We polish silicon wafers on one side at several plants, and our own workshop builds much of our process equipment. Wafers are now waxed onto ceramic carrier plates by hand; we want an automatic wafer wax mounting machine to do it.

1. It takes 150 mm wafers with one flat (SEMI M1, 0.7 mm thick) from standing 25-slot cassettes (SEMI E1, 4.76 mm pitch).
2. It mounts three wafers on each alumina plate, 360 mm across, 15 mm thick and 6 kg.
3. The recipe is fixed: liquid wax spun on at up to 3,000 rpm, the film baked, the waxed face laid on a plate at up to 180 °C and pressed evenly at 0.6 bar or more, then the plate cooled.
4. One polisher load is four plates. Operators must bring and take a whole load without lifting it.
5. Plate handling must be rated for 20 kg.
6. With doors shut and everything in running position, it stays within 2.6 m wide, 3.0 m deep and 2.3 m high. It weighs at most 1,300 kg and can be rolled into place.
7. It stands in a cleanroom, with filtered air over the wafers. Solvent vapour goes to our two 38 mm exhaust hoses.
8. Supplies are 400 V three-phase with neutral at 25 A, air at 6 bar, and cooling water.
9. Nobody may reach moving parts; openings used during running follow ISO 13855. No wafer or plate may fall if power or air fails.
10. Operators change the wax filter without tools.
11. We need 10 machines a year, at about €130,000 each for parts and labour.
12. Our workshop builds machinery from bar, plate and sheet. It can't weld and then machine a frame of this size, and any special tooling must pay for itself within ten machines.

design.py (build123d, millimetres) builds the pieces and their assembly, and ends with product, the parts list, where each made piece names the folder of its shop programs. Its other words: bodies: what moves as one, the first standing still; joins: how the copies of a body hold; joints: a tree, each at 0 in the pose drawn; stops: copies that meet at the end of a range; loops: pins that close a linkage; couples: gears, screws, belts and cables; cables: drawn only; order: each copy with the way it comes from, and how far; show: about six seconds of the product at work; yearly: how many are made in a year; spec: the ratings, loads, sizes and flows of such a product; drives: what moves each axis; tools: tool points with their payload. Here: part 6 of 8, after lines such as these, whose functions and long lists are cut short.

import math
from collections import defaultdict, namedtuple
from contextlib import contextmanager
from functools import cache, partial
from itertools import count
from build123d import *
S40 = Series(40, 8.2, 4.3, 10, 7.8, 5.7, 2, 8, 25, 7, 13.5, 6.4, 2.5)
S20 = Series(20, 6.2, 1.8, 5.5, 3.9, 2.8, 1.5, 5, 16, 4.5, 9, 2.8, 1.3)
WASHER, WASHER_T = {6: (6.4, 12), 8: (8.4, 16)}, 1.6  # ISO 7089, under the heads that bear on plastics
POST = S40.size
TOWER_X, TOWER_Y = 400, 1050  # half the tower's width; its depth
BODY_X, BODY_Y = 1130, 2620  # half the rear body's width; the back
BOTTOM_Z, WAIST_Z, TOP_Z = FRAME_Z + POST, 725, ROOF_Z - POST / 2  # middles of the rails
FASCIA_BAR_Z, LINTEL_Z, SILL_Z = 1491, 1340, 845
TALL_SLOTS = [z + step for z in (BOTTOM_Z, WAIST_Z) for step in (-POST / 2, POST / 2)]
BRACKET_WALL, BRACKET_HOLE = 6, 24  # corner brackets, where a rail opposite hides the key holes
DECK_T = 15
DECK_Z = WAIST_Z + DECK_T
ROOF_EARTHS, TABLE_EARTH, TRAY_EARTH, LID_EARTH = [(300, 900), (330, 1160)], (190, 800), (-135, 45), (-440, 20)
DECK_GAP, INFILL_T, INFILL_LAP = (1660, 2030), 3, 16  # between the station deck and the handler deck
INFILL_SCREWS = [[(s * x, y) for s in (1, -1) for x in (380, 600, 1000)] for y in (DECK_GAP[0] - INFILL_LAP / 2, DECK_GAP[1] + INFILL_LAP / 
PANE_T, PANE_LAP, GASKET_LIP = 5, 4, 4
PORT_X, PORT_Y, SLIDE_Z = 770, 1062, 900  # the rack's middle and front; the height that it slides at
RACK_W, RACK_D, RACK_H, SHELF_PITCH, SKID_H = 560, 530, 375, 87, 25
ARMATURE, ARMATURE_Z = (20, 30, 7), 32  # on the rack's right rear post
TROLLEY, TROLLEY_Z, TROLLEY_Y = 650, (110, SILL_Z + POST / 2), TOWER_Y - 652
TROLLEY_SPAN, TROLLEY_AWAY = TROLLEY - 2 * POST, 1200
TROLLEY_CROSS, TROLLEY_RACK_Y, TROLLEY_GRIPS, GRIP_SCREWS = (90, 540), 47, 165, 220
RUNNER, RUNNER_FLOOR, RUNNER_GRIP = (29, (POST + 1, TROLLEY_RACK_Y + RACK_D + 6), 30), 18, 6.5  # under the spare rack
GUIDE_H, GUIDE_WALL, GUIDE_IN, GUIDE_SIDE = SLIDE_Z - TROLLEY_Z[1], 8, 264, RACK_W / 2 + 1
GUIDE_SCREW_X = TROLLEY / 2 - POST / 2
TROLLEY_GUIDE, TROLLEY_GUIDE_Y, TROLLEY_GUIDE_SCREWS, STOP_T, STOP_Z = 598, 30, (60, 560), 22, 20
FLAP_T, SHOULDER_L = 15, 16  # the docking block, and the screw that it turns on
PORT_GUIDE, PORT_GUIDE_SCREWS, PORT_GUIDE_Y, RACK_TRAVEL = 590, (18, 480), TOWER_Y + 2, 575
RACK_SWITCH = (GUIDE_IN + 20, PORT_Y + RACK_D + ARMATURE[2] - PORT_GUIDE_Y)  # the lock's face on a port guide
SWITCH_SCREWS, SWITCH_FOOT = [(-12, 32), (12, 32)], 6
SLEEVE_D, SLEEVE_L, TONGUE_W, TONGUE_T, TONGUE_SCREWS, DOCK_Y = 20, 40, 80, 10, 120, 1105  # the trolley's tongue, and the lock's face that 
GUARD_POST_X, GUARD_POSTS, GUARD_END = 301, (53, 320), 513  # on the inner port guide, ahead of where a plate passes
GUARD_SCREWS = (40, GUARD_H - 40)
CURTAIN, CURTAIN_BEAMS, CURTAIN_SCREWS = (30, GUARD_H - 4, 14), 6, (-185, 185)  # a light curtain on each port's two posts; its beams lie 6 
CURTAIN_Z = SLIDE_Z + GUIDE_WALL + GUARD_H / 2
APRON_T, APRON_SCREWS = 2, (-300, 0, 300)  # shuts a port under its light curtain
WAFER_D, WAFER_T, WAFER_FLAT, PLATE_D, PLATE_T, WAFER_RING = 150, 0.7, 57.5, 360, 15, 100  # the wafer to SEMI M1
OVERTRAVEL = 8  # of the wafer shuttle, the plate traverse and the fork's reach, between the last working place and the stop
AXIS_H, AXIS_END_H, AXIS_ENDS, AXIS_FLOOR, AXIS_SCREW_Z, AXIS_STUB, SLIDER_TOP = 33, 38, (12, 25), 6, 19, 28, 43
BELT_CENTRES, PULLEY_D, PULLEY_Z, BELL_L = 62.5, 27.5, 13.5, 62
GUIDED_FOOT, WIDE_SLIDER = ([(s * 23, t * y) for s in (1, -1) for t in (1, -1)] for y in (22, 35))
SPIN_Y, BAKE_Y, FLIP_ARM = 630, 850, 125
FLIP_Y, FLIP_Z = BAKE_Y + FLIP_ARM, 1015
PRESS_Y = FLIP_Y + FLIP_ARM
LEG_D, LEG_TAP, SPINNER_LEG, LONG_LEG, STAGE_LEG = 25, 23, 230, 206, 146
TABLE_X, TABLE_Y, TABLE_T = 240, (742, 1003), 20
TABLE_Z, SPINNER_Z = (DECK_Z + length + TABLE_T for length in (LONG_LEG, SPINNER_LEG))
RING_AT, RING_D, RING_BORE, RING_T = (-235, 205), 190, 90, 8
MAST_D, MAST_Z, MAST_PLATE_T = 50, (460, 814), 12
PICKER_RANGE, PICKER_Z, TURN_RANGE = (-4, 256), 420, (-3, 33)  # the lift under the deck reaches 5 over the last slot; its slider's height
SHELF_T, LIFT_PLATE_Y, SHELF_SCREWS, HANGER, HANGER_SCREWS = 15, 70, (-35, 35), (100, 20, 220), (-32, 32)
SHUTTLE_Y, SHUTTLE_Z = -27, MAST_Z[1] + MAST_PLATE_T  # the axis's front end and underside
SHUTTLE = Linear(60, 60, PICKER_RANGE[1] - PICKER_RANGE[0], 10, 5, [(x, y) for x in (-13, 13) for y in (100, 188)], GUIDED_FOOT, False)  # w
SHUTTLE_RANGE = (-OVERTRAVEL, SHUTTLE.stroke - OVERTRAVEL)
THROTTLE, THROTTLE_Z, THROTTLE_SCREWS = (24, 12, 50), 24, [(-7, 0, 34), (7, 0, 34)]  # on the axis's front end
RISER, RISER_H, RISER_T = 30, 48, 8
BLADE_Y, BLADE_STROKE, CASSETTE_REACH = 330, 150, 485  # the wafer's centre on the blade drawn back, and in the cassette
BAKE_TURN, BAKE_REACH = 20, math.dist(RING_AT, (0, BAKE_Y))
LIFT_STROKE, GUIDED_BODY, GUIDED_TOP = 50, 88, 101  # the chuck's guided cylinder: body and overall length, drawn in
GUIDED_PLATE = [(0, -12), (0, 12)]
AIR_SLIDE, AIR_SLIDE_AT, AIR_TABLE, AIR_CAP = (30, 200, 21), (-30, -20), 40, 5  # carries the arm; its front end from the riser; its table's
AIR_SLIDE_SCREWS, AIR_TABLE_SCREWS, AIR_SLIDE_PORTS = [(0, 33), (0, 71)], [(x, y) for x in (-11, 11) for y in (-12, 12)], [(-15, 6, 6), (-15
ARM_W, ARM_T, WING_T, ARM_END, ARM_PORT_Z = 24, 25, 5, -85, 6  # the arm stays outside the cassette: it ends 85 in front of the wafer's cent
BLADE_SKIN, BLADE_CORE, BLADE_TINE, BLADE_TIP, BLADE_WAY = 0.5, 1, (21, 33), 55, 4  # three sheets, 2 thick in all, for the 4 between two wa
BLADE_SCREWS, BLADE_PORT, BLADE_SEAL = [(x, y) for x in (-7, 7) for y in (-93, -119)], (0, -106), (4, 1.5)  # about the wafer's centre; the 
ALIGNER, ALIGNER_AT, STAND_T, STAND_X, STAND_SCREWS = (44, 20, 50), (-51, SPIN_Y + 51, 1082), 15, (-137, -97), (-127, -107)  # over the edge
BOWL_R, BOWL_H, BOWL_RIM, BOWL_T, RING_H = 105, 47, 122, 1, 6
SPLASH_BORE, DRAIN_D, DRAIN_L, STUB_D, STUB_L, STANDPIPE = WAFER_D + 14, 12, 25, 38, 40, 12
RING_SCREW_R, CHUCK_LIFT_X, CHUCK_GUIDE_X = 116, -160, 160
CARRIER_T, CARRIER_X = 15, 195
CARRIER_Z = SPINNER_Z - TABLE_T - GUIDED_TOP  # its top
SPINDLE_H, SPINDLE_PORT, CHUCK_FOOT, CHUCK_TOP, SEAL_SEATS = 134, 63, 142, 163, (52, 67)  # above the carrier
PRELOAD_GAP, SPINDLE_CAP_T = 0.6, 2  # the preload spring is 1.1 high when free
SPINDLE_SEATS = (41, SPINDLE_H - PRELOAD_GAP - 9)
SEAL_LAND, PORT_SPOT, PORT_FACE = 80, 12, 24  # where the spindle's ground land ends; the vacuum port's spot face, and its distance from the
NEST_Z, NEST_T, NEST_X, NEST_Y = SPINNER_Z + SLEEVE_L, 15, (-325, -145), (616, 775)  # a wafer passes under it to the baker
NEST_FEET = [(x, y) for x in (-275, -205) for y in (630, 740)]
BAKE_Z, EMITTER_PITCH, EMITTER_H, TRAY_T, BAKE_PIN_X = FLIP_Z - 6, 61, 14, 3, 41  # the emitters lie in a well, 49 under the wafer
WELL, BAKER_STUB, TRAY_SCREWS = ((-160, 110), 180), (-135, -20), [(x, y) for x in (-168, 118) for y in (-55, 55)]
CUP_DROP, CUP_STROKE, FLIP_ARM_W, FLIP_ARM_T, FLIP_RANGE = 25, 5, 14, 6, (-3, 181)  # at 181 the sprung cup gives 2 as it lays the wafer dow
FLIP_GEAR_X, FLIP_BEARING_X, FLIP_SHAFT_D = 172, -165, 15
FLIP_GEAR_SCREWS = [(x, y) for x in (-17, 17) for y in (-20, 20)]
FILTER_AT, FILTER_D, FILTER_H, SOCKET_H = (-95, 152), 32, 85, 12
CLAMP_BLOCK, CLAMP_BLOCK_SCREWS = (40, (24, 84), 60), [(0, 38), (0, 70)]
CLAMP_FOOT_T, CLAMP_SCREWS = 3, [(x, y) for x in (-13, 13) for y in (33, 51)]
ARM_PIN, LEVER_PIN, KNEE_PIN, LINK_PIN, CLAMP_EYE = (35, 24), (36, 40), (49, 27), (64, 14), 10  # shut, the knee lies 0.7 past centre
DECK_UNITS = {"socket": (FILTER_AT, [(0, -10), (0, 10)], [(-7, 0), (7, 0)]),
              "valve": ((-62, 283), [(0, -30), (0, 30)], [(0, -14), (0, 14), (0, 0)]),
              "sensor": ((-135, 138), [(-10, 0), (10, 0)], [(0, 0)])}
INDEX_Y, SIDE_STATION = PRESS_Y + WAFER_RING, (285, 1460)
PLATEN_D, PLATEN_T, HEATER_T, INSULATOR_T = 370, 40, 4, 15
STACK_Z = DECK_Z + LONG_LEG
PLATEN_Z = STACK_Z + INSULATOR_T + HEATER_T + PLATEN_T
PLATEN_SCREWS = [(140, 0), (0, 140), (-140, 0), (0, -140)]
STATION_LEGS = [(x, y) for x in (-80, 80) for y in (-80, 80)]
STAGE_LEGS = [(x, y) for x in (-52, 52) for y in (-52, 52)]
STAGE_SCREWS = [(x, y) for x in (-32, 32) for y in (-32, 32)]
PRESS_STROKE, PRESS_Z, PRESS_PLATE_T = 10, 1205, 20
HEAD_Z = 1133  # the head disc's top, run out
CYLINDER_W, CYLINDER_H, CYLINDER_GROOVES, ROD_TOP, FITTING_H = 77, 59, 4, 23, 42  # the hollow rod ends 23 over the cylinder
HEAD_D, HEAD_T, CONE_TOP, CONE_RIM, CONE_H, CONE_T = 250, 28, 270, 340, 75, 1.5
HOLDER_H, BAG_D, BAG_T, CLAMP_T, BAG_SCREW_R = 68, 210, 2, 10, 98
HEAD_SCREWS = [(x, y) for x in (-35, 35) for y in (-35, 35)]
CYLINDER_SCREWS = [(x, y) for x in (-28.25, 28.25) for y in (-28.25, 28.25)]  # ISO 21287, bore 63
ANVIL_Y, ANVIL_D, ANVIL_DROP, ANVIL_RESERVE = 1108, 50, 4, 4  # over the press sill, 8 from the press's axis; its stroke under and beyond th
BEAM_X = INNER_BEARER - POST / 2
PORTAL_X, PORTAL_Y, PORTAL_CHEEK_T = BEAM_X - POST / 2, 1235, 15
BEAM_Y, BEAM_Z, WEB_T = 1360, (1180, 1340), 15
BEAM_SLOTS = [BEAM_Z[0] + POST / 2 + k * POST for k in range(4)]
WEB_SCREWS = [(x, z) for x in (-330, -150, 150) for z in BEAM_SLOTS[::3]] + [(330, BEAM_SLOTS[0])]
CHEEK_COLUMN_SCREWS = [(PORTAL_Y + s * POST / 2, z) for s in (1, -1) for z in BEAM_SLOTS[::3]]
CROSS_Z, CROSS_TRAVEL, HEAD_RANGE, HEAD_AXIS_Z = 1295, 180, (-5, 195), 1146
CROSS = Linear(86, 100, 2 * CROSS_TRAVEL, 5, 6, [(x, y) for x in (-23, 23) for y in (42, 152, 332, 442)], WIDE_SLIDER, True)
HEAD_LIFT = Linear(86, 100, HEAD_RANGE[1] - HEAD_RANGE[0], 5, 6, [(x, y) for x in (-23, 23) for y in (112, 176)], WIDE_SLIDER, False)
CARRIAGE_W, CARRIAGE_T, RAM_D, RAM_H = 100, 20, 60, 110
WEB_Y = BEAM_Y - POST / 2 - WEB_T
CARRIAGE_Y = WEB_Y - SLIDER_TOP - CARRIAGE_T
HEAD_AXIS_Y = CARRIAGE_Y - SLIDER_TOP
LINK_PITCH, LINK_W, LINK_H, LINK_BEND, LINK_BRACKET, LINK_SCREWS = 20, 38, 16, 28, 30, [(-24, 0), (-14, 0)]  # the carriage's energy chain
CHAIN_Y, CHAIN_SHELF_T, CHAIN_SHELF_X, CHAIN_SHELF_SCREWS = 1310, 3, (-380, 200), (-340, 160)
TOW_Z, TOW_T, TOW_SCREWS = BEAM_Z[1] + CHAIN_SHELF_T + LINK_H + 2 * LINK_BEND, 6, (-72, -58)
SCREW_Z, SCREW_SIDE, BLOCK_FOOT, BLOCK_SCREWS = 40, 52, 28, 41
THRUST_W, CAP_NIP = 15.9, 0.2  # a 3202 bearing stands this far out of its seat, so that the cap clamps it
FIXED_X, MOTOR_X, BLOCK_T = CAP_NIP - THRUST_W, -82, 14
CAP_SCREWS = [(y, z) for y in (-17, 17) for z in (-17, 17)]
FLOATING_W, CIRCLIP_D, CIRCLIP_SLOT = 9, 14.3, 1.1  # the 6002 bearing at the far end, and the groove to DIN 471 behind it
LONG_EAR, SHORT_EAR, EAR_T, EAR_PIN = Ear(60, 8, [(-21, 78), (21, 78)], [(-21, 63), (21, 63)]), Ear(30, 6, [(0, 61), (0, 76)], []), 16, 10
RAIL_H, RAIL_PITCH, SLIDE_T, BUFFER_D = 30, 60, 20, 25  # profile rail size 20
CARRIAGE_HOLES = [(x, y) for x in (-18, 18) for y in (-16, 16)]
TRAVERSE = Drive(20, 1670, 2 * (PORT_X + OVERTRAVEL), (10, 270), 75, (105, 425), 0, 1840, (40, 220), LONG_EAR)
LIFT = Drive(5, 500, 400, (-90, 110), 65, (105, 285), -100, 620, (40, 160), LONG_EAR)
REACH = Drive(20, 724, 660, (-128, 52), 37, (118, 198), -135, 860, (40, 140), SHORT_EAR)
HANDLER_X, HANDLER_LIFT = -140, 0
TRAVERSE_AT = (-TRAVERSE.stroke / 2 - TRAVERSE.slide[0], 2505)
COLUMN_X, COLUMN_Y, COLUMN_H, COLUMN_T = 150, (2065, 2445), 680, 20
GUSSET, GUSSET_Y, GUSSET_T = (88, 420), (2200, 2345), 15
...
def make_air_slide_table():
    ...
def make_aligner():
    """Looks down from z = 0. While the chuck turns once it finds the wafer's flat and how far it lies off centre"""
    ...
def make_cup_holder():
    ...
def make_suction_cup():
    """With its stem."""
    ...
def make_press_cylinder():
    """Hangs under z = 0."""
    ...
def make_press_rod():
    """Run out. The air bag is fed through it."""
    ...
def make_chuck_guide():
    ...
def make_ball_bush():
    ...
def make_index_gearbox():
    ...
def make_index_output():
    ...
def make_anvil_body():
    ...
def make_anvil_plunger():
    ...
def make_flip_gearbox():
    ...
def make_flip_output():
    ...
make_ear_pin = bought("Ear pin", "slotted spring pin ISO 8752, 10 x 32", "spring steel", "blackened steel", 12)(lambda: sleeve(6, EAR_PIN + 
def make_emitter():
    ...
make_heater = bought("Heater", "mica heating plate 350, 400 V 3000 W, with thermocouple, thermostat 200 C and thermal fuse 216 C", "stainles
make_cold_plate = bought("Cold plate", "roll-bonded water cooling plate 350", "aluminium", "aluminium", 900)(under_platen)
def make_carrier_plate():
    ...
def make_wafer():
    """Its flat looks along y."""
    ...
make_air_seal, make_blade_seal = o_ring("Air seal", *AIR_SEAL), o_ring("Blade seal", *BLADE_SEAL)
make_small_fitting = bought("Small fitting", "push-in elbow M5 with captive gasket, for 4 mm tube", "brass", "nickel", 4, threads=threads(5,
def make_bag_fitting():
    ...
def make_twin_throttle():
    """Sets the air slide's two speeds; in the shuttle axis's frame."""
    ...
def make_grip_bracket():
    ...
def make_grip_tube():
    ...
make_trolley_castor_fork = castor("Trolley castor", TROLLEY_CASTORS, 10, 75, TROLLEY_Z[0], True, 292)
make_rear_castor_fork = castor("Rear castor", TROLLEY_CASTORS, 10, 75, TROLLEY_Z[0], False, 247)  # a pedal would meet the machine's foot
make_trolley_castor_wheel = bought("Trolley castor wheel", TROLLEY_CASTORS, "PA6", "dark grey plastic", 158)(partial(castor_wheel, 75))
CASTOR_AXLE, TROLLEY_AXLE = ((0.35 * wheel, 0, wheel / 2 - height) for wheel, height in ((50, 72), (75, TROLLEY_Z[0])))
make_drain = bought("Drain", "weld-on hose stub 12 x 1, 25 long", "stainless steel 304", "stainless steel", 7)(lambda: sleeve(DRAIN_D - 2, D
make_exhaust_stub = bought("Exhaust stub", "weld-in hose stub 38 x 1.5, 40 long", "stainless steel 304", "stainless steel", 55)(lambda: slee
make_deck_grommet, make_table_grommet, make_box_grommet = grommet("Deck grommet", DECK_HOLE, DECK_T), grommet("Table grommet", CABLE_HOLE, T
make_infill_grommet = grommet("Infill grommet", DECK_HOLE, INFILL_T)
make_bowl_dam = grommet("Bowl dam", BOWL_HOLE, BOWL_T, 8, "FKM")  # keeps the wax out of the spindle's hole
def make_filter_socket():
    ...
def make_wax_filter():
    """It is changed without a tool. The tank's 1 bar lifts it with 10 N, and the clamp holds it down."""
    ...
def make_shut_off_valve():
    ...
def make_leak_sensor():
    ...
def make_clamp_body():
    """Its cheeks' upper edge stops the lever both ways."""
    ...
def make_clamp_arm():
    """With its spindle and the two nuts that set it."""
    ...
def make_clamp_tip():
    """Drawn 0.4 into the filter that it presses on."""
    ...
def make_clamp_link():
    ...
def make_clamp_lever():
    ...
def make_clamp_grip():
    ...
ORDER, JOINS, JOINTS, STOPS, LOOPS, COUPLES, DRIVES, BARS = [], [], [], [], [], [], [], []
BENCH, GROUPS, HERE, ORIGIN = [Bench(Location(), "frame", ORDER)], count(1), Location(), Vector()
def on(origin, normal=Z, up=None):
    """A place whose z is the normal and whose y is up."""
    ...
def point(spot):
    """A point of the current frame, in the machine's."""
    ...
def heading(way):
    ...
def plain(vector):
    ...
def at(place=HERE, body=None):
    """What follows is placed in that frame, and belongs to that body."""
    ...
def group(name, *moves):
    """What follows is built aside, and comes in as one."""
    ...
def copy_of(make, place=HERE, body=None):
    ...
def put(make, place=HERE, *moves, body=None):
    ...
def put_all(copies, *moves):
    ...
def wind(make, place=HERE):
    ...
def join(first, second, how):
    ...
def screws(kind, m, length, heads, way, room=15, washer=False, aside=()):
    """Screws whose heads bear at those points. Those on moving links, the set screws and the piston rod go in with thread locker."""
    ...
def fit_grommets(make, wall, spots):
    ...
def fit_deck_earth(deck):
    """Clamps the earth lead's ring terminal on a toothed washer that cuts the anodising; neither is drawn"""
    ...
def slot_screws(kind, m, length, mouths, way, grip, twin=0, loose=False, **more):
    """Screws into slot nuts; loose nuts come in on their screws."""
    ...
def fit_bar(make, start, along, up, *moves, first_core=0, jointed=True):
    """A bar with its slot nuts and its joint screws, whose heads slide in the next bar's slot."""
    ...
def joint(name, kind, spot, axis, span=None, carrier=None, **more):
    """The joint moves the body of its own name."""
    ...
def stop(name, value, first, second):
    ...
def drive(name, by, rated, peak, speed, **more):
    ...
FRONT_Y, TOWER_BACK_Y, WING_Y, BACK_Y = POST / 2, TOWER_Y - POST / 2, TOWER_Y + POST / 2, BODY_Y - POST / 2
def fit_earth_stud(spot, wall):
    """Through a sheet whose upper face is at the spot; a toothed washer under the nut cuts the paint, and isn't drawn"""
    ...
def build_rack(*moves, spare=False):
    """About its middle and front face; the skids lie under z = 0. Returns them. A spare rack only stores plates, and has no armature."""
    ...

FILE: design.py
def build_trolley(side):
    """About its middle and front face. Returns its tongue, and its docking blocks' joints."""
    x, rear, top = GUIDE_SCREW_X, TROLLEY - POST / 2, TROLLEY_Z[1]
    low, lowered, posts, flaps = TROLLEY_Z[0] + POST, Z * top, {}, []
    castors = {POST / 2: (make_trolley_castor_fork, make_trolley_castor_wheel, 90 - side * 90), rear: (make_rear_castor_fork, make_trolley_castor_wheel, -90)}
    with group("trolley", -Y * TROLLEY_AWAY):
        for y in TROLLEY_CROSS:
            fit_bar(make_trolley_rail, (-TROLLEY_SPAN / 2, y, low - POST / 2), X, Z, lowered)
        for s in SIDES:
            fit_bar(make_trolley_tall_rail, (s * x, POST, low), Y, Z, -Y * TROLLEY, first_core=1)
            for y, (fork, wheel, turn) in castors.items():
                posts[s] = fit_bar(make_trolley_post, (s * x, y, TROLLEY_Z[0]), Z, Y, lowered)
                with at(Location((s * x, y, TROLLEY_Z[0]), turn)):
                    put_all([copy_of(fork), copy_of(wheel, on(TROLLEY_AXLE, Y))], -Z * 30)
            fit_bar(make_trolley_rail, (s * x, POST, SILL_Z), Y, Z, lowered)
        for y in castors:
            fit_bar(make_trolley_tall_rail, (-TROLLEY_SPAN / 2, y, low), X, Z, lowered, first_core=1)
            fit_bar(make_trolley_rail, (-TROLLEY_SPAN / 2, y, SILL_Z), X, Z, lowered)
        for s, make in zip(SIDES, (make_right_trolley_guide, make_left_trolley_guide)):
            with at(Location((0, TROLLEY_GUIDE_Y, top))):
                put(make)
                slot_screws(CAP, 8, 40, [(s * x, y, 0) for y in TROLLEY_GUIDE_SCREWS], -Z, GUIDE_H + GUIDE_WALL - 13.5, washer=True)
                put(make_guide_stop, on((s * x, -STOP_T / 2, STOP_Z), Y * s), -Y * 30)
                screws(BUTTON, 6, 35, [(s * x, -STOP_T, STOP_Z)], Y)
                flap, pivot = f"{BENCH[-1].body} {'outer' if s == side else 'inner'} block", Vector(s * x, TROLLEY_GUIDE + SHOULDER_L / 2, STOP_Z)
                name = put(make_docking_block, on(pivot, Y * s), Y * 30, body=flap)
                put(make_shoulder_screw, on(pivot - Y * SHOULDER_L / 2, Y), Y * 40)
                joint(flap, "hinge", pivot, Y * s, (0, 90), holds_by="hand")
                for end in (0, 90):
                    stop(flap, end, name, posts[s])
                flaps.append(flap)
            with at(on((s * TROLLEY_GRIPS, 0, SILL_Z), -Y)):
                tube, *brackets = put_all([copy_of(make_grip_tube)] + [copy_of(make_grip_bracket, Location((t * GRIP_SCREWS / 2, 0), 90 - t * 90)) for t in SIDES])
                JOINS.extend([tube, bracket, "press"] for bracket in brackets)  # plugged in, and shut in by the screwed brackets
                slot_screws(BUTTON, 6, 20, [(t * GRIP_SCREWS / 2, 0, 0) for t in SIDES], -Z, 10)
        with at(Location((0, rear, SILL_Z - POST / 2))):
            mouths = [(s * TONGUE_SCREWS / 2, 0, 0) for s in SIDES]
            put_all([copy_of(make_spacer_sleeve, on(mouth, -Z)) for mouth in mouths], -Z * 30)
            with group("tongue", -Z * 30), at(Location((0, 0, -SLEEVE_L - TONGUE_T))):
                put(make_dock_tongue)
                tongue = put(make_rack_armature, on((0, TONGUE_TIP - ARMATURE[2], TONGUE_T / 2), Y, X), Y * 30)
                screws(SUNK, 5, 16, [(0, TONGUE_TIP, TONGUE_T / 2)], -Y)
            slot_screws(CAP, 8, 60, mouths, Z, SLEEVE_L + TONGUE_T)
        runners = []
        for s in SIDES:
            with at(Location((s * (RACK_W - S20.size) / 2, 0, low))):
                runners.append(put(make_trolley_runner, HERE, Z * 80))
                slot_screws(CAP, 5, 16, level(RUNNER_SCREWS), -Z, RUNNER_GRIP, room=80)
        with at(Location((0, TROLLEY_RACK_Y, low + RUNNER_FLOOR + SKID_H))):
            for skid, runner in zip(build_rack(Z * RUNNER[2], -Y * TROLLEY, spare=True), runners):
                join(skid, runner, "rests")
    return tongue, flaps


def fit_lock(make, spot):
    with at(Location(spot)):
        put(make)
        screws(CAP, 4, 16, level(SWITCH_SCREWS, SWITCH_FOOT), -Z, 70)


def fit_port_guides():
    top = GUIDE_H + GUIDE_WALL
    for s in SIDES:
        put(make_sill_apron, on((s * PORT_X, TOWER_Y + POST + APRON_T * (s > 0), 0), -Y * s), Y * 30)
        slot_screws(BUTTON, 6, 12, [(s * PORT_X + x, TOWER_Y + POST, SILL_Z) for x in APRON_SCREWS], -Y, APRON_T)
        fit_lock(make_rack_switch, (s * PORT_X, DOCK_Y, DECK_Z))
        with at(Location((s * PORT_X, PORT_GUIDE_Y, TROLLEY_Z[1]))):
            put_all([copy_of(make_right_port_guide), copy_of(make_left_port_guide)], Z * 100)
            slot_screws(CAP, 8, 40, [(t * GUIDE_SCREW_X, PORT_GUIDE_SCREWS[0], 0) for t in SIDES], -Z, top - 13.5, washer=True)
            screws(CAP, 8, 40, [(t * GUIDE_SCREW_X, PORT_GUIDE_SCREWS[1], top - 13.5) for t in SIDES], -Z, washer=True)
            fit_lock(make_rack_switch, (*RACK_SWITCH, top))


def fit_curtain(x, way):
    """On the post's face at x, looking along way."""
    with at(on((x, WING_Y, CURTAIN_Z), X * way, Z * way)):
        for y in CURTAIN_SCREWS:
            put(make_hammer_nut, Location((0, y, -S40.lip)), Z * 20)
            BENCH[-1].steps[-1]["turn"] = {"at": plain(point((0, y, 0))), "axis": plain(heading(Z)), "angle": 90}
        put(make_light_curtain, HERE, Z * 20)
        screws(BUTTON, 4, 20, [(0, y, CURTAIN[2] - 4.5) for y in CURTAIN_SCREWS], -Z)


def fit_port_guards():
    half = S20.size / 2
    for s, sheet in zip(SIDES, (make_guard_pane, make_heat_shield)):
        x, front = -s * GUARD_POST_X, GUARD_POSTS[0] - half
        with at(Location((s * PORT_X, PORT_GUIDE_Y, SLIDE_Z + GUIDE_WALL))):
            for y in GUARD_POSTS:
                fit_bar(make_rack_side_bar, (x, y, 0), Z, Y, Z * 30, X * s * 150, jointed=False)
            screws(CAP, 5, 55, [(x, y, -GUIDE_H - GUIDE_WALL) for y in GUARD_POSTS], Z, aside=[X * s * 150])
            put(sheet, on((x + s * half - PANE_T * (s < 0), 0, 0), X), X * s * 100)
            slot_screws(BUTTON, 5, 10, [(x + s * half, y, z) for y in GUARD_POSTS for z in GUARD_SCREWS], -X * s, PANE_T)
            put(make_guard_strip, on((x, front - PANE_T * (s > 0), 0), Y * s), -Y * 100)
            slot_screws(BUTTON, 5, 10, [(x, front, z) for z in GUARD_SCREWS], Y, PANE_T)
        fit_curtain(s * TOWER_X, s)
        fit_curtain(s * (BODY_X - POST), -s)


def dock_trolleys():
    for k, (s, side) in enumerate(zip(SIDES, ("right", "left")), 1):
        rack, trolley = f"{side} rack", f"{side} trolley"
        with at(Location((s * PORT_X, PORT_Y, SLIDE_Z + SKID_H)), rack):
            skids = build_rack(-Y * TROLLEY)
        with at(Location((s * PORT_X, TROLLEY_Y, 0)), trolley):
            tongue, flaps = build_trolley(s)
        joint(rack, "slide", (s * PORT_X, PORT_Y, SLIDE_Z), -Y, (0, RACK_TRAVEL), lifts_off=True, comes_out=True, after={flap: 90 for flap in flaps})
        stop(rack, 0, skids[0], f"Right port guide-{k}")
        joint(trolley, "slide", (s * PORT_X, TROLLEY_Y, 0), -Y, (0, TROLLEY_AWAY), loose=True)  # it rolls any way on its castors
        stop(trolley, 0, tongue, f"Rack switch-{2 * k - 1}")


# ---------------------------------------------------------------- plate handler


def fit_servo(case, rotor, place, body, length, move):
    with at(place):
        parts = put_all([copy_of(case), copy_of(rotor, body=body)], move)
        screws(CAP, 5, length, level(SERVO_HOLES, -7), Z)
    return parts


def fit_bearing(inner, outer, place, body, move):
    return put_all([copy_of(inner, place, body), copy_of(outer, place)], move)


def fit_guides(name, axis, side, travel, rail, end=1):
    """Rails, home switch and stop pins, in the axis's frame; the carriages run on from that end."""
    for y in axis.rails:
        put(rail, Location((axis.rail_start, side * y, 0)))
        screws(CAP, 5, 20, [(axis.rail_start + x, side * y, 9) for x in rail_holes(axis.rail_length)], -Z)
    put_all([copy_of(make_rail_carriage, Location((x + travel, y, 0)), name) for x, y in carriage_places(axis, side)], X * end * (axis.rail_length + 100))
    put(make_home_switch, Location(sensor_place(axis, side)))
    screws(CAP, 4, 16, level([sensor_place(axis, side)], 8), -Z)
    return put_all([copy_of(make_stop_pin, Location(spot)) for spot in buffer_places(axis, side)])


def bolt_slide(name, axis, side, travel):
    with at(Location((travel, 0, 0)), name):
        screws(CAP, 5, 16, level([hole for spot in carriage_places(axis, side) for hole in moved(CARRIAGE_HOLES, spot)], RAIL_H + SLIDE_T - 9), -Z)


def fit_ball_screw(name, axis, side, travel, screw, nut, motor, slide_copy, buffers, ratings, sense=1, after=None, **more):
    """The screw with its bearings and servo, and the axis's joints. With sense -1 the joint counts toward the motor."""
    turning, face = f"{name} screw", axis.nut + travel - axis.ear.length / 2

    def along(x):
        return on((x, 0, SCREW_Z), X)

    with group("ball screw", Z * 90):
        spindle, runner = put_all([copy_of(screw, along(0), turning), copy_of(nut, along(face), name)])
        with at(body=name):
            holder = put(make_nut_block if axis.ear.pins else make_reach_nut_block, Location((axis.nut + travel, 0, 0), 90 - side * 90), X * (axis.thread + 50))
            screws(BUTTON, 5, 25, [(face - 10, y, SCREW_Z + z) for y, z in NUT_HOLES], X)
        put(make_fixed_block, HERE, -X * 80)
        fit_bearing(make_thrust_inner, make_thrust_outer, along(-THRUST_W), turning, -X * 60)
        put(make_bearing_cap, along(-THRUST_W - 3), -X * 60)
        screws(BUTTON, 4, 10, [(-THRUST_W - 3, y, SCREW_Z + z) for y, z in CAP_SCREWS], X)
        put(make_lock_nut, along(-THRUST_W - 8), -X * 50, body=turning)
        coupling = put(make_coupling, along(MOTOR_X + 12), -X * 40, body=turning)
        fit_bearing(make_floating_inner, make_floating_outer, along(axis.thread), turning, X * 30)  # fast on the screw between shoulder and circlip, and free to slide in its block
        join(put(make_circlip, along(axis.thread + FLOATING_W), X * 30, body=turning), spindle, "snap")
        put(make_floating_block, Location((block_places(axis)[2], 0, 0)), X * 30)
        with group("servo", -X * 50):
            put(make_motor_bracket)
            case, rotor = fit_servo(*motor, along(MOTOR_X), turning, 20, -Z * 50)
    screws(CAP, 6, 40, [(x, s * BLOCK_SCREWS, BLOCK_FOOT) for x in block_places(axis) for s in SIDES], -Z)
    with at(Location((axis.nut + travel, 0, EAR_Z)), name):
        screws(CAP, axis.ear.m, 35 if axis.ear.pins else 30, [(x, side * y, EAR_T) for x, y in axis.ear.screws], -Z)
        for pin in put_all([copy_of(make_ear_pin, Location((x, side * y, -EAR_T))) for x, y in axis.ear.pins], Z * 40):
            JOINS.extend([[pin, holder, "press"], [pin, slide_copy, "press"]])
    JOINS.extend([[coupling, spindle, "clamp"], [coupling, rotor, "clamp"]])
    ends = [-sense * travel, sense * (axis.stroke - travel)]
    joint(name, "slide", (axis.nut + travel, side * sum(axis.rails) / 2, RAIL_H), X * sense, sorted(ends), **({"after": after} if after else {}))
    joint(turning, "hinge", (0, 0, SCREW_Z), X * sense)
    for end, buffer in zip(ends, buffers):
        stop(name, end, slide_copy, buffer)
    COUPLES.append({"follows": turning, "drive": name, "ratio": -360 / axis.lead, "between": [spindle, runner], "unit": True})
    drive(name, (case, rotor), *ratings, **more)


TRAVERSE_NOW, LIFT_NOW = HANDLER_X + TRAVERSE.stroke / 2, LIFT.stroke - HANDLER_LIFT
FORK_Z = FORK_BASE_Z + FORK_BASE_T + RAIL_H + SLIDE_T
HEAD_UP = {"head lift": HEAD_RANGE[1] - 5, "press": PRESS_STROKE}
AT_INDEX = {**HEAD_UP, "traverse": -HANDLER_X, "lift": PLATEN_Z + PLATE_T + 12 - FORK_Z - HANDLER_LIFT}  # only the index station takes the fork's whole stroke


def fit_chain_end(k):
    with at(CHAIN_ENDS[k]):
        put(make_chain_bracket)
        screws(BUTTON, 4, 10, level(CHAIN_SCREWS, 3), -Z)


def build_fork():
    """x from the fork's middle."""
    with group("fork unit", -X * 350):
        put(make_fork_base, Location((0, 0, FORK_BASE_Z)))
        fit_chain_end(3)
        with at(Location((*PLATE_SENSOR, FORK_BASE_Z + FORK_BASE_T), 90)):
            put(make_plate_sensor)
            screws(CAP, 4, 16, [(0, 0, 8)], -Z)
        for y in BRACKET_Y:
            put(make_fork_bracket, Location((0, y, 0)), X * 220)
        screws(CAP, 8, 35, [(x, y, FORK_BASE_Z + FORK_BASE_GRIP) for x in BRACKET_TOP_SCREWS for y in BRACKET_Y], -Z)
        with at(reach_place(FORK_BASE_Z + FORK_BASE_T)):
            buffers = fit_guides("reach", REACH, 1, OVERTRAVEL, make_reach_rail)
            plate = put(make_fork_slide, Location((OVERTRAVEL, 0, 0)), body="reach")
            bolt_slide("reach", REACH, 1, OVERTRAVEL)
            fit_ball_screw("reach", REACH, 1, OVERTRAVEL, make_reach_screw, make_traverse_nut, (make_small_servo_case, make_small_servo_rotor), plate, buffers, (180, 540, 200), after=AT_INDEX)
        with at(Location((0, 0, FORK_Z)), "reach"):
            put(make_fork)
            screws(CAP, 8, 35, level(FORK_SCREWS, FORK_T), -Z)
            pads = put_all([copy_of(make_fork_pad, Location((*spot, FORK_T))) for spot in FORK_PADS])
            put_all([copy_of(make_fork_pin, Location((*spot, FORK_T))) for spot in FORK_PINS])
    screws(CAP, 8, 40, [(LIFT_FACE - 22, y, z) for y in BRACKET_Y for z in BRACKET_SCREWS], X)
    return pads


def build_handler():
    with group("handler", Z * 12, X * 2 * BODY_X):
        put(make_handler_deck, Location((0, 0, WAIST_Z)))
        fit_deck_earth("handler")
        with at(Location((*TRAVERSE_AT, DECK_Z))):
            buffers = fit_guides("traverse", TRAVERSE, -1, TRAVERSE_NOW, make_traverse_rail)
        with group("column", Z * 60), at(Location((HANDLER_X, 0, 0)), "traverse"):
            saddle = put(make_saddle, Location((-TRAVERSE.slide[0], TRAVERSE_AT[1], DECK_Z)))
            put(make_column, Location((COLUMN_X, 0, 0)))
            put_all([copy_of(make_gusset, Location((COLUMN_X + COLUMN_T, y, SADDLE_Z))) for y in GUSSET_Y])
            screws(CAP, 8, 35, level(SADDLE_SCREWS, SADDLE_Z - SLIDE_T), Z)
            screws(CAP, 8, 35, [(COLUMN_X, y, SADDLE_Z + z) for y in GUSSET_Y for z in GUSSET_BACK_SCREWS], X)
            fit_chain_end(1)
            fit_chain_end(2)
        with at(Location((*TRAVERSE_AT, DECK_Z))):
            bolt_slide("traverse", TRAVERSE, -1, TRAVERSE_NOW)
            fit_ball_screw("traverse", TRAVERSE, -1, TRAVERSE_NOW, make_traverse_screw, make_traverse_nut, (make_large_servo_case, make_large_servo_rotor), saddle, buffers, (360, 1080, 300))
        with at(lift_place(HANDLER_X + COLUMN_X), "traverse"):
            buffers = fit_guides("lift", LIFT, 1, LIFT_NOW, make_lift_rail, -1)
            plate = put(make_lift_slide, Location((LIFT_NOW, 0, 0)), body="lift")
            bolt_slide("lift", LIFT, 1, LIFT_NOW)
            fit_ball_screw("lift", LIFT, 1, LIFT_NOW, make_lift_screw, make_lift_nut, (make_brake_servo_case, make_brake_servo_rotor), plate, buffers, (1430, 4300, 100), -1, brake=True)
        with at(Location((HANDLER_X, 0, HANDLER_LIFT)), "lift"):
            pads = build_fork()
    slot_screws(BUTTON, 8, 25, level(HANDLER_DECK_SCREWS, WAIST_Z), -Z, DECK_T, room=300)
    plate = put(make_carrier_plate, Location((HANDLER_X, CARRY_Y, FORK_Z + FORK_T + PAD_T + HANDLER_LIFT)), Z * 100, body="reach")
    JOINS.extend([plate, pad, "rests"] for pad in pads)


# ---------------------------------------------------------------- plate stations and press


def fit_legs(make, spots):
    put_all([copy_of(make, Location((*spot, DECK_Z))) for spot in spots])
    screws(CAP, 8, 35, level(spots, WAIST_Z), Z)

def fit_platen(spot, element, m, length, holes):
    with at(Location((*spot, STACK_Z))):
        put(make_insulator)
        screws(BUTTON, m, length, level(holes, INSULATOR_T - INSULATOR_SINK[m]), -Z, washer=True)
        put(element, Location((0, 0, INSULATOR_T)))
        name = put(make_platen, Location((0, 0, INSULATOR_T + HEATER_T)))
        put_all([copy_of(make_platen_pin, Location((*pin, PLATEN_Z - STACK_Z))) for pin in PLATEN_PINS])
        for spot in PLATEN_SCREWS:
            screws(CAP, 6, 30, level([spot], -WASHER_T), Z, 40, washer=True, aside=[Y * 70] * (holes is STAGE_SCREWS and spot[1] > 0))
    return name


def build_index():
    with at(Location((0, INDEX_Y, DECK_Z + STAGE_LEG))):
        gearbox, output = put_all([copy_of(make_index_gearbox), copy_of(make_index_output, body="index")], Z * 100)
        screws(CAP, 8, 60, level(STAGE_LEGS, STAGE_H - 15), -Z)
        joint("index", "hinge", ORIGIN, Z, (-180, 180), after={**HEAD_UP, "anvil": -ANVIL_DROP})
        drive("index", (gearbox, output), 12, 16, 30)
    with at(body="index"):
        platen = fit_platen((0, INDEX_Y), make_heater, 6, 20, STAGE_SCREWS)
        plate = put(make_carrier_plate, Location((0, INDEX_Y, PLATEN_Z)))
        join(plate, platen, "rests")
        for wafer in put_all([copy_of(make_wafer, Location((0, INDEX_Y, PLATEN_Z + PLATE_T), turn) * Location((0, WAFER_RING), BAKE_TURN)) for turn in range(180, 540, 120)]):
            join(wafer, plate, "glue")  # the wax film, which melts again for demounting


def fit_axis(name, axis, makes, span, servo_parts, ratings, floor_screw, sense=1, socket=-1, slider_on=None, after=None, **more):
    """A bought axis with its servo and its joints, in its own frame. With sense -1 the joint counts the slider away from the motor; with slider_on the slider stands on that body, and the guide moves."""
    make_guide, make_spindle, make_slider = makes
    turning, length = f"{name} screw", axis_length(axis)
    middle = slider_at(axis, -span[0] if sense > 0 else span[1])
    guide, screw, slider = put_all([copy_of(make_guide), copy_of(make_spindle, on((0, 0, AXIS_SCREW_Z), Y), turning), copy_of(make_slider, Location((0, middle)), slider_on or name)])
    screws(BUTTON, axis.m, floor_screw, level(axis.floor, AXIS_FLOOR), -Z)
    joint(name, "slide", (0, middle, AXIS_SCREW_Z), Y * (-sense if slider_on else sense), span, slider_on, **({"after": after} if after else {}))
    joint(turning, "hinge", (0, length, AXIS_SCREW_Z), Y * sense)
    COUPLES.append({"follows": turning, "drive": name, "ratio": -360 / axis.lead, "between": [screw, slider], "unit": True})
    if axis.in_line:
        with at(on((0, length + BELL_L, AXIS_SCREW_Z), -Y, X * socket)):
            hubs = [put(make_coupling, Location((0, 0, 12)), -Z * 60, body=turning)] * 2
            motor = fit_servo(*servo_parts, HERE, turning, 16, -Z * 40)
    else:
        with at(on((0, length, AXIS_SCREW_Z), Y)):
            with group("folded servo", Z * 140):
                put(make_motor_plate)
                motor = fit_servo(*servo_parts, Location((0, -BELT_CENTRES), 90 * socket), f"{name} motor", 16, -Z * 40)
            screws(BUTTON, 5, 16, level(MOTOR_PLATE_SCREWS, MOTOR_PLATE_T), -Z)
            hubs = put_all([copy_of(make_motor_pulley, Location((0, 0, PULLEY_Z)), turning), copy_of(make_motor_pulley, Location((0, -BELT_CENTRES, PULLEY_Z)), f"{name} motor")])
            belt = wind(make_axis_belt, Location((0, -BELT_CENTRES / 2, PULLEY_Z + 1.5)))
            put(make_belt_guard, Location((0, 0, MOTOR_PLATE_T)))
            screws(BUTTON, 4, 30, level(BELT_GUARD_SCREWS, MOTOR_PLATE_T + BELT_GUARD_H), -Z)
            joint(f"{name} motor", "hinge", (0, -BELT_CENTRES, 0), Z * sense)
        COUPLES.append({"follows": f"{name} motor", "drive": turning, "between": hubs[::-1], "belt": belt})
    JOINS.extend([[hubs[0], screw, "clamp"], [hubs[1], motor[1], "clamp"]])
    for end in span:
        stop(name, end, slider, guide)
    drive(name, motor, *ratings, **more)


SMALL_SERVO, BRAKE_SERVO = (make_small_servo_case, make_small_servo_rotor), (make_brake_servo_case, make_brake_servo_rotor)


def build_beam():
    with group("beam", Z * 170, X * 2 * BODY_X):
        for z in (BEAM_Z[0] + POST, BEAM_Z[1] - POST):
            fit_bar(make_portal_beam, (-BEAM_X, BEAM_Y, z), X, Z, jointed=False)
        put(make_portal_web, Location((0, WEB_Y, 0)), -Y * 150)
        slot_screws(BUTTON, 8, 16, upright(WEB_SCREWS, WEB_Y + WEB_T), Y, BRACKET_WALL)
        with at(on((CROSS_X, WEB_Y, CROSS_Z), -Y, X)):
            fit_axis("cross", CROSS, CROSS_PARTS, (-CROSS_TRAVEL, CROSS_TRAVEL), SMALL_SERVO, (720, 2150, 250), 20, after=HEAD_UP)
        for s in SIDES:
            put(make_portal_cheek, Location((s * (BEAM_X + PORTAL_CHEEK_T / 2), 0, 0)), X * s * 30)
            screws(CAP, 8, 35, [(s * (BEAM_X + PORTAL_CHEEK_T), BEAM_Y, z) for z in BEAM_SLOTS], -X * s)
        with at(Location((0, 0, BEAM_Z[1]))):
            put(make_chain_shelf)
            slot_screws(BUTTON, 6, 12, [(x, BEAM_Y, 0) for x in CHAIN_SHELF_SCREWS], -Z, CHAIN_SHELF_T)
            fit_chain_run(make_fixed_chain, Location((*FIXED_END, CHAIN_SHELF_T)))
        with at(body="cross"):
            put(make_head_carriage, Location((0, CARRIAGE_Y, 0)), -Y * 100)
            screws(CAP, 6, 25, upright(CROSS_SCREWS, CARRIAGE_Y + 7), Y)
            with group("tow arm", Z * 60):
                put(make_tow_arm, Location((0, 0, TOW_Z)))
                fit_chain_run(make_towed_chain, on((*TOWED_END, TOW_Z), -Z, -Y))
            screws(BUTTON, 5, 16, level(TOW_HOLES, TOW_Z + TOW_T), -Z)
    for s in SIDES:
        slot_screws(BUTTON, 8, 25, [(s * BEAM_X, y, z) for y, z in CHEEK_COLUMN_SCREWS], -X * s, PORTAL_CHEEK_T)


def fit_chain_run(make, place):
    with at(place):
        put(make)
        screws(BUTTON, 4, 10, level(LINK_SCREWS, 3), -Z)


def build_press():
    top, under = PRESS_Z + PRESS_PLATE_T, -HEAD_T - CONE_T - HOLDER_H
    with group("press", Z * 200, -Y * 270, Z * 800), at(Location((0, PRESS_Y, 0)), "head lift"):
        put(make_press_plate, Location((0, 0, PRESS_Z)))
        cylinder, rod = put_all([copy_of(make_press_cylinder, Location((0, 0, PRESS_Z))), copy_of(make_press_rod, Location((0, 0, PRESS_Z)), "press")], -Z * 40)
        screws(CAP, 8, 35, level(CYLINDER_SCREWS, top), -Z)
        put(make_ram_block, Location((0, 0, top)))
        screws(CAP, 8, 35, level(RAM_SCREWS, PRESS_Z), Z)
        with at(on((0, HEAD_AXIS_Y - PRESS_Y, HEAD_AXIS_Z), Y)):
            fit_axis("head lift", HEAD_LIFT, HEAD_LIFT_PARTS, HEAD_RANGE, BRAKE_SERVO, (1430, 4300, 250), 20, -1, 1, "cross", {"press": PRESS_STROKE}, brake=True)
        with at(Location((0, 0, HEAD_Z)), "press"):
            with group("head", -Z * 50):
                put(make_head_disc)
                put(make_conical_head, on((0, 0, -HEAD_T), -Z, -Y), -Z * 30)
                put(make_air_seal, Location((0, 0, -HEAD_T - CONE_T / 2)), -Z * 30)
                put(make_bag_holder, Location((0, 0, under)), -Z * 90)
                screws(CAP, 8, 40, level(HEAD_SCREWS, -9), -Z)
                put(make_air_bag, Location((0, 0, under)), -Z * 30)
                put(make_clamp_ring, Location((0, 0, under - CLAMP_T)), -Z * 30)
                screws(BUTTON, 4, 20, level(BAG_SCREWS, under - CLAMP_T), Z)
            put(make_bag_fitting, Location((0, 0, PRESS_Z + ROD_TOP - HEAD_Z)))
        joint("press", "slide", (0, 0, HEAD_Z), Z, (0, PRESS_STROKE))
    with at(body="cross"):
        screws(CAP, 6, 30, upright(HEAD_SLIDER_SCREWS, CARRIAGE_Y + CARRIAGE_T), -Y)
    for end in (0, PRESS_STROKE):
        stop("press", end, rod, cylinder)
    drive("press", (cylinder, rod), 1750, 1750, 50)


def fit_anvil():
    with at(Location((0, ANVIL_Y, DECK_Z + STAGE_LEG))):
        body, plunger = put_all([copy_of(make_anvil_body), copy_of(make_anvil_plunger, body="anvil")])
        joint("anvil", "slide", (0, 0, STAGE_H), Z, (-ANVIL_DROP, 0))
    stop("anvil", -ANVIL_DROP, body, plunger)
    stop("anvil", 0, plunger, "Insulator-3")
    drive("anvil", (body, plunger), 20, 20, 20, brake=True)


def build_stations():
    with group("stations", Z * 12, X * 2 * BODY_X):
        put(make_station_deck, Location((0, 0, WAIST_Z)))
        fit_legs(make_long_leg, LONG_LEG_SPOTS)
        fit_legs(make_stage_leg, STAGE_LEG_SPOTS)
        fit_legs(make_port_leg, PORT_LEG_SPOTS)
        for s in SIDES:
            fit_bar(make_portal_column, (s * PORTAL_X, PORTAL_Y, DECK_Z), Z, Y, jointed=False)
        screws(CAP, 8, 35, level(PORTAL_SCREWS, WAIST_Z), Z)
        with at(Location((0, ANVIL_Y, DECK_Z))):
            screws(SET, 8, 25, [(0, 0, 13)], -Z)
            put(make_stage_leg)
        fit_deck_earth("station")
        fit_grommets(make_deck_grommet, "Station deck-1", level(STATION_CABLE_HOLES, DECK_Z))
    slot_screws(BUTTON, 8, 25, level(STATION_DECK_SCREWS, WAIST_Z), -Z, DECK_T, room=300)
    with group("infill", Z * 4, X * 2 * BODY_X):
        fit_grommets(make_infill_grommet, put(make_deck_infill, Location((0, 0, DECK_Z))), level(INFILL_HOLES, DECK_Z + INFILL_T))
        fit_chain_end(0)
    screws(BUTTON, 4, 10, level(sum(INFILL_SCREWS, []), DECK_Z + INFILL_T), -Z)
    fit_port_guides()
    for spot, element in zip(SIDE_STATIONS, (make_cold_plate, make_heater)):
        fit_platen(spot, element, 8, 25, STATION_LEGS)
    fit_anvil()
    build_index()


# ---------------------------------------------------------------- wafer stations


def lift_joint(name, parts, spot, span, *ratings):
    joint(name, "slide", spot, Z, span)
    for end in span:
        stop(name, end, *parts)
    drive(name, parts, *ratings)


AIR_SLIDE_Z = SHUTTLE_Z + SLIDER_TOP + RISER_H + RISER_T
ARM_Z = AIR_SLIDE_Z + AIR_SLIDE[2] + WING_T - ARM_T  # the arm's underside, which is the blade's top
TO_BAKER = {"chuck lift": -LIFT_STROKE, "wafer lift": BAKE_Z + 5 - ARM_Z, "arm turn": BAKE_TURN}  # only the baker takes the arm's whole reach; the wafer passes 1 over its cones


def build_wafer_lift():
    """Under the deck, about the post."""
    foot, top = MAST_Z
    with group("wafer lift", -Z * 120):
        put(make_lift_hanger, Location((0, PICKER_Y, WAIST_Z)))
        with at(on((0, PICKER_Y, PICKER_TOP), -Y, -Z)):
            fit_axis("wafer lift", SHUTTLE, SHUTTLE_PARTS, PICKER_RANGE, BRAKE_SERVO, (720, 2150, 300), 16, -1, brake=True)
        with at(body="wafer lift"):
            with group("shelf", -Y * 30):
                put(make_lift_plate, Location((0, LIFT_PLATE_Y, PICKER_Z)))
                put(make_lift_shelf, Location((0, 0, SHELF_Z - SHELF_T)), -Z * 30)
                screws(CAP, 8, 35, level(SHELF_HOLES, SHELF_Z - SHELF_T), Z)
            screws(CAP, 5, 16, upright(moved(SHUTTLE.holes, (0, PICKER_Z)), LIFT_PLATE_Y + 6), Y)
            with at(Location((0, 0, SHELF_Z), -90)):
                gearbox, output = put_all([copy_of(make_index_gearbox), copy_of(make_index_output, body="arm turn")], Z * 400)
                screws(CAP, 8, 60, level(STAGE_LEGS, STAGE_H - 15), -Z)
                joint("arm turn", "hinge", ORIGIN, -Z, TURN_RANGE, after={"wafer lift": TO_BAKER["wafer lift"]})
                drive("arm turn", (gearbox, output), 12, 16, 60)
        with at(body="arm turn"):
            with group("post", Z * 300):
                put(make_arm_post, Location((0, 0, foot)))
                put(make_post_flange, Location((0, 0, foot - MAST_PLATE_T)), -Z * 30)
                screws(CAP, 5, 16, level(MAST_SCREWS, foot - 6), Z)
            screws(BUTTON, 6, 20, level(STAGE_SCREWS, foot), -Z)
    screws(CAP, 8, 35, [(x, PICKER_Y + HANGER[1] / 2, DECK_Z) for x in HANGER_SCREWS], -Z)
    put(make_deck_ring, Location((0, 0, DECK_Z)), Z * 100)
    screws(BUTTON, 4, 20, level(DECK_RING_SCREWS, DECK_Z + RING_T), -Z)
    with at(body="arm turn"):
        put(make_post_head, Location((0, 0, top)))
        screws(CAP, 5, 16, level(MAST_SCREWS, top + 6), -Z)


def build_shuttle():
    """On the post, and about it."""
    with at(Location((0, SHUTTLE_Y, SHUTTLE_Z)), "arm turn"):
        fit_axis("shuttle", SHUTTLE, SHUTTLE_PARTS, SHUTTLE_RANGE, SMALL_SERVO, (360, 1080, 300), 16, after=TO_BAKER)
        put(make_twin_throttle, HERE, -Y * 30)
        screws(BUTTON, 4, 20, [(x, -THROTTLE[1], z) for x, _, z in THROTTLE_SCREWS], Y)
    with at(Location((0, ARM_Y, SHUTTLE_Z + SLIDER_TOP)), "shuttle"):
        put(make_arm_riser)
        screws(BUTTON, 5, 16, level(SHUTTLE.holes, RISER_T), -Z)


def fit_shuttle_arm():
    with at(Location((0, ARM_Y, AIR_SLIDE_Z)), "shuttle"):
        with group("air slide", Z * 30):
            put(make_slide_seat, Location((0, 0, -RISER_T)))
            parts = put_all([copy_of(make_air_slide_body, Location(AIR_SLIDE_AT)), copy_of(make_air_slide_table, Location(AIR_TABLE_AT), "blade")])
            with at(Location(AIR_SLIDE_AT)):
                screws(CAP, 4, 16, level(AIR_SLIDE_SCREWS, -RISER_T), Z)
                put_all([copy_of(make_small_fitting, on(port, -X)) for port in AIR_SLIDE_PORTS], -X * 20)
        screws(BUTTON, 5, 16, level(RISER_SCREWS, -3), -Z)
        joint("blade", "slide", (*AIR_TABLE_AT, AIR_SLIDE[2]), Y, (0, BLADE_STROKE), after=TO_BAKER)
    for end in (0, BLADE_STROKE):
        stop("blade", end, *parts)
    drive("blade", parts, 60, 68, 200)
    with at(Location((0, BLADE_Y, ARM_Z)), "blade"):
        with group("arm", Z * 30):
            put(make_shuttle_arm, Location((0, -ARM_REACH)))
            put(make_small_fitting, on((-ARM_W / 2, BLADE_PORT[1], ARM_PORT_Z), -X), -X * 20)
            put(make_blade_seal, Location((*BLADE_PORT, SEAL_GROOVE / 2)), -Z * 20)
            with group("blade", -Z * 20):  # laminated with epoxy
                core = put(make_wafer_blade, Location((0, 0, BLADE_SKIN - BLADE_T)))
                join(put(make_blade_face, Location((0, 0, -BLADE_SKIN))), core, "glue")
                join(put(make_blade_back, Location((0, 0, -BLADE_T)), -Z * 30), core, "glue")
            screws(BUTTON, 3, 10, level(BLADE_SCREWS, -BLADE_T), Z)
        screws(BUTTON, 3, 10, level(moved(AIR_TABLE_SCREWS, (AIR_TABLE_AT[0], AIR_TABLE_AT[1] - ARM_REACH)), ARM_T), -Z)


def build_nest():
    put_all([copy_of(make_spacer_sleeve, Location((*spot, SPINNER_Z))) for spot in NEST_FEET])
    with group("nest", Z * 30):
        put(make_nest_plate, Location((0, 0, NEST_Z)))
        put_all([copy_of(make_fork_pin, Location((*spot, NEST_Z + NEST_T))) for spot in NEST_PINS])
        put(make_aligner_stand, Location((0, STAND_Y, 0)))
        screws(CAP, 6, 30, [(x, STAND_Y, NEST_Z) for x in STAND_SCREWS], Z)
        with at(Location(ALIGNER_AT)):
            put(make_aligner, HERE, -Y * 30)
            screws(BUTTON, 4, 30, upright(ALIGNER_SCREWS, -ALIGNER[1] / 2), Y)
    screws(CAP, 6, 70, level(NEST_FEET, NEST_Z + NEST_T), -Z)


def knee_angle(lever_pin):
    """Between the toggle's lever and link, with the lever's pin at that place."""
    lever, link = math.dist(LEVER_PIN, KNEE_PIN), math.dist(KNEE_PIN, LINK_PIN)
    return math.degrees(math.acos((lever ** 2 + link ** 2 - math.dist(lever_pin, LINK_PIN) ** 2) / (2 * lever * link)))


def build_wax_filter():
    units = []
    for make, (spot, holes, _) in zip((make_filter_socket, make_shut_off_valve, make_leak_sensor), DECK_UNITS.values()):
        units.append(put(make, Location((*spot, DECK_Z))))
        screws(BUTTON, 4, 20, level(moved(holes, spot), WAIST_Z), Z)
    with at(Location((*FILTER_AT, DECK_Z))):
        join(capsule := put(make_wax_filter), units[0], "rests")
        put(make_clamp_block, HERE, Z * 100)
        screws(CAP, 6, 30, level(CLAMP_BLOCK_SCREWS, -DECK_T), Z)
        with at(Location((0, 0, CLAMP_BLOCK[2]))):
            foot, lever, tip, *_ = put_all([copy_of(make, body=body) for make, body in ((make_clamp_body, None), (make_clamp_lever, "clamp lever"), (make_clamp_tip, "clamp arm"),
                                                                                        (make_clamp_arm, "clamp arm"), (make_clamp_link, "clamp link"), (make_clamp_grip, "clamp lever"))])
            screws(BUTTON, 4, 10, level(CLAMP_SCREWS, CLAMP_FOOT_T), -Z)
            opened = (ARM_PIN[0] + math.sqrt(math.dist(ARM_PIN, LEVER_PIN) ** 2 - (KNEE_PIN[1] - ARM_PIN[1]) ** 2), KNEE_PIN[1])
            swing = (0, round(360 - knee_angle(LEVER_PIN) - knee_angle(opened), 1))
            joint("clamp link", "hinge", (0, *LINK_PIN), -X)
            joint("clamp lever", "hinge", (0, *KNEE_PIN), X, swing, "clamp link", holds_by=[tip, capsule])
            joint("clamp arm", "hinge", (0, *ARM_PIN), -X)
            LOOPS.append({"between": ["clamp lever", "clamp arm"], "at": plain(point((0, *LEVER_PIN))), "axis": plain(X)})
    for end in swing:
        stop("clamp lever", end, lever, foot)


BOWL_FLOOR = SPINNER_Z + RING_H - BOWL_H + BOWL_T

def build_spinner():
    """Hangs under the table; about the spindle."""
    under, (low, high) = SPINNER_Z - TABLE_T, SPINDLE_SEATS
    with at(on((CHUCK_LIFT_X, 0, under), -Z)):
        parts = put_all([copy_of(make_chuck_lift_body), copy_of(make_chuck_lift_rod, body="chuck lift")])
        screws(CAP, 5, 20, level(GUIDED_FOOT, 6), -Z)
    lift_joint("chuck lift", parts, (CHUCK_LIFT_X, 0, under), (-LIFT_STROKE, 0), 260, 290, 100)
    put(make_chuck_guide, on((CHUCK_GUIDE_X, 0, under), -Z), -Z * 30)
    screws(CAP, 8, 35, [(CHUCK_GUIDE_X, 0, SPINNER_Z)], -Z)
    with at(Location((0, 0, CARRIER_Z)), "chuck lift"):
        with group("spinner", -Z * 170):
            housing = put(make_spindle_housing)
            lower, outer = fit_bearing(make_floating_inner, make_floating_outer, Location((0, 0, low)), "spin", Z * SPINDLE_H)
            join(outer, housing, "press")
            for place in (on((0, 0, SEAL_SEATS[0] + 7), -Z), on((0, 0, SEAL_SEATS[1]))):  # back to back, so that the outer air closes their lips
                join(put(make_lip_seal, place, Z * SPINDLE_H), housing, "press")
            shaft = put(make_spindle, HERE, Z * SPINDLE_H, body="spin")
            upper, _ = fit_bearing(make_floating_inner, make_floating_outer, Location((0, 0, high)), "spin", Z * 60)  # its outer ring slides, between its balls and the preload spring
            put(make_preload_spring, Location((0, 0, SPINDLE_H - PRELOAD_GAP)), Z * 40)
            put(make_spindle_cap, Location((0, 0, SPINDLE_H)), Z * 40)
            screws(BUTTON, 3, 10, level(SPINDLE_CAP_SCREWS, SPINDLE_H + SPINDLE_CAP_T), -Z)
            put(make_spindle_carrier, Location((0, 0, -CARRIER_T)), -Z * 30)
            screws(CAP, 5, 20, level(SPINDLE_SCREWS, 8), -Z)
            with group("spin servo", -Z * 70), at(Location((0, 0, -CARRIER_T))):  # the coupling is clamped on the motor first; the housing's hole reaches its other screw
                motor = put_all([copy_of(make_small_servo_case), copy_of(make_small_servo_rotor, body="spin")])
                coupling = put(make_coupling, Location((0, 0, 12)), body="spin")
            screws(CAP, 5, 20, level(SERVO_HOLES, -CARRIER_T - 7), Z)
            JOINS.extend([[lower, shaft, "press"], [upper, shaft, "press"], [coupling, shaft, "clamp"], [coupling, motor[1], "clamp"]])
            put(make_ball_bush, Location((CHUCK_GUIDE_X, 0, 0)), Z * 50)
            screws(CAP, 5, 20, level(moved(BUSH_HOLES, (CHUCK_GUIDE_X, 0)), 8), -Z)
            put(make_small_fitting, on((0, PORT_FACE, SPINDLE_PORT), Y), Y * 20)
            with at(body="spin"):
                chuck = put(make_spin_chuck)
                screws(SET, 5, 10, [(17.5, 0, CHUCK_SCREW_Z)], -X)
        screws(CAP, 5, 20, level(moved(GUIDED_PLATE, (CHUCK_LIFT_X, 0)), -CARRIER_T), Z)
        joint("spin", "hinge", ORIGIN, Z)
        drive("spin", motor, 0.64, 1.9, 18000)
    put(make_bowl_ring, Location((0, 0, SPINNER_Z)), Z * 60)
    with group("bowl", Z * 130), at(Location((0, 0, BOWL_FLOOR))):
        bowl = put(make_spin_bowl, Location((0, 0, -BOWL_T)))
        join(put(make_drain, Location((*BOWL_DRAIN, -BOWL_T)), -Z * 30), bowl, "weld")
        join(put(make_exhaust_stub, Location((*BOWL_STUB, STANDPIPE)), -Z * 30), bowl, "weld")  # it stands above the floor, so that no wax runs into it
        fit_grommets(make_bowl_dam, bowl, [ORIGIN])
    put(make_splash_ring, Location((0, 0, BOWL_FLOOR + BOWL_H)), Z * 60)
    screws(BUTTON, 4, 30, level(RING_SCREWS, BOWL_FLOOR + BOWL_H + BOWL_T), -Z)
    join(put(make_wafer, Location((0, 0, CARRIER_Z + CHUCK_TOP)), body="spin"), chuck, "rests")


def build_baker():
    """About the wafer's middle, on the well's floor."""
    with group("baker", -Z * 90):
        tray = put(make_baker_tray, Location((0, 0, -TRAY_T)))
        join(put(make_exhaust_stub, Location((*BAKER_STUB, -TRAY_T)), -Z * 30), tray, "weld")
        fit_earth_stud((*TRAY_EARTH, 0), TRAY_T)
        for make, spots, m in ((make_emitter, EMITTERS, 5), (make_bake_pin, BAKE_PINS, 4)):
            put_all([copy_of(make, Location(spot, -BAKE_TURN)) for spot in spots], Z * 50)
            screws(BUTTON, m, 10, level(spots, -TRAY_T), Z)
    screws(BUTTON, 4, 10, level(TRAY_SCREWS, -TRAY_T), Z)


def build_flipper():
    """About the middle of its shaft."""
    under = TABLE_Z - TABLE_T - FLIP_Z
    with group("flipper", Z * 60):
        shaft = put(make_flip_shaft, on(ORIGIN, X), body="flip")
        with at(body="flip"):
            put(make_flip_arm, HERE, -X * 220)
            screws(SET, 5, 10, [(0, FLIP_FLAT + 10, 0)], -Y)
            with at(Location((0, -FLIP_ARM, CUP_SEAT))):
                cup = put_all([copy_of(make_cup_holder), copy_of(make_suction_cup, body="cup")])
                joint("cup", "slide", ORIGIN, Z, (-CUP_STROKE, 0), holds_by="load")
            for end in (-CUP_STROKE, 0):
                stop("cup", end, *cup)
        gearbox, output = put_all([copy_of(make_flip_gearbox, Location((FLIP_GEAR_X, 0, 0))), copy_of(make_flip_output, on((FLIP_GEAR_X, 0, 0), X), "flip")], X * 80)
        with at(body="flip"):
            screws(SET, 5, 10, [(FLIP_GEAR_X + FLIP_COLLAR, FLIP_FLAT + 10, 0)], -Y)
        inner, outer = fit_bearing(make_floating_inner, make_floating_outer, on((FLIP_BEARING_X - FLOATING_W / 2, 0, 0), X), "flip", -X * 30)
        seat = put(make_flip_block, Location((FLIP_BEARING_X, 0, 0)), -X * 30)
    screws(CAP, 6, 30, level(moved(FLIP_GEAR_SCREWS, (FLIP_GEAR_X, 0)), under), Z)
    screws(BUTTON, 6, 35, [(FLIP_BEARING_X, y, under) for y in FLIP_BLOCK_SCREWS], Z)
    join(outer, seat, "press")
    join(inner, shaft, "press")  # a push fit; the gearbox locates the shaft
    joint("flip", "hinge", ORIGIN, -X, FLIP_RANGE, after=HEAD_UP)
    drive("flip", (gearbox, output), 5, 10, 120)
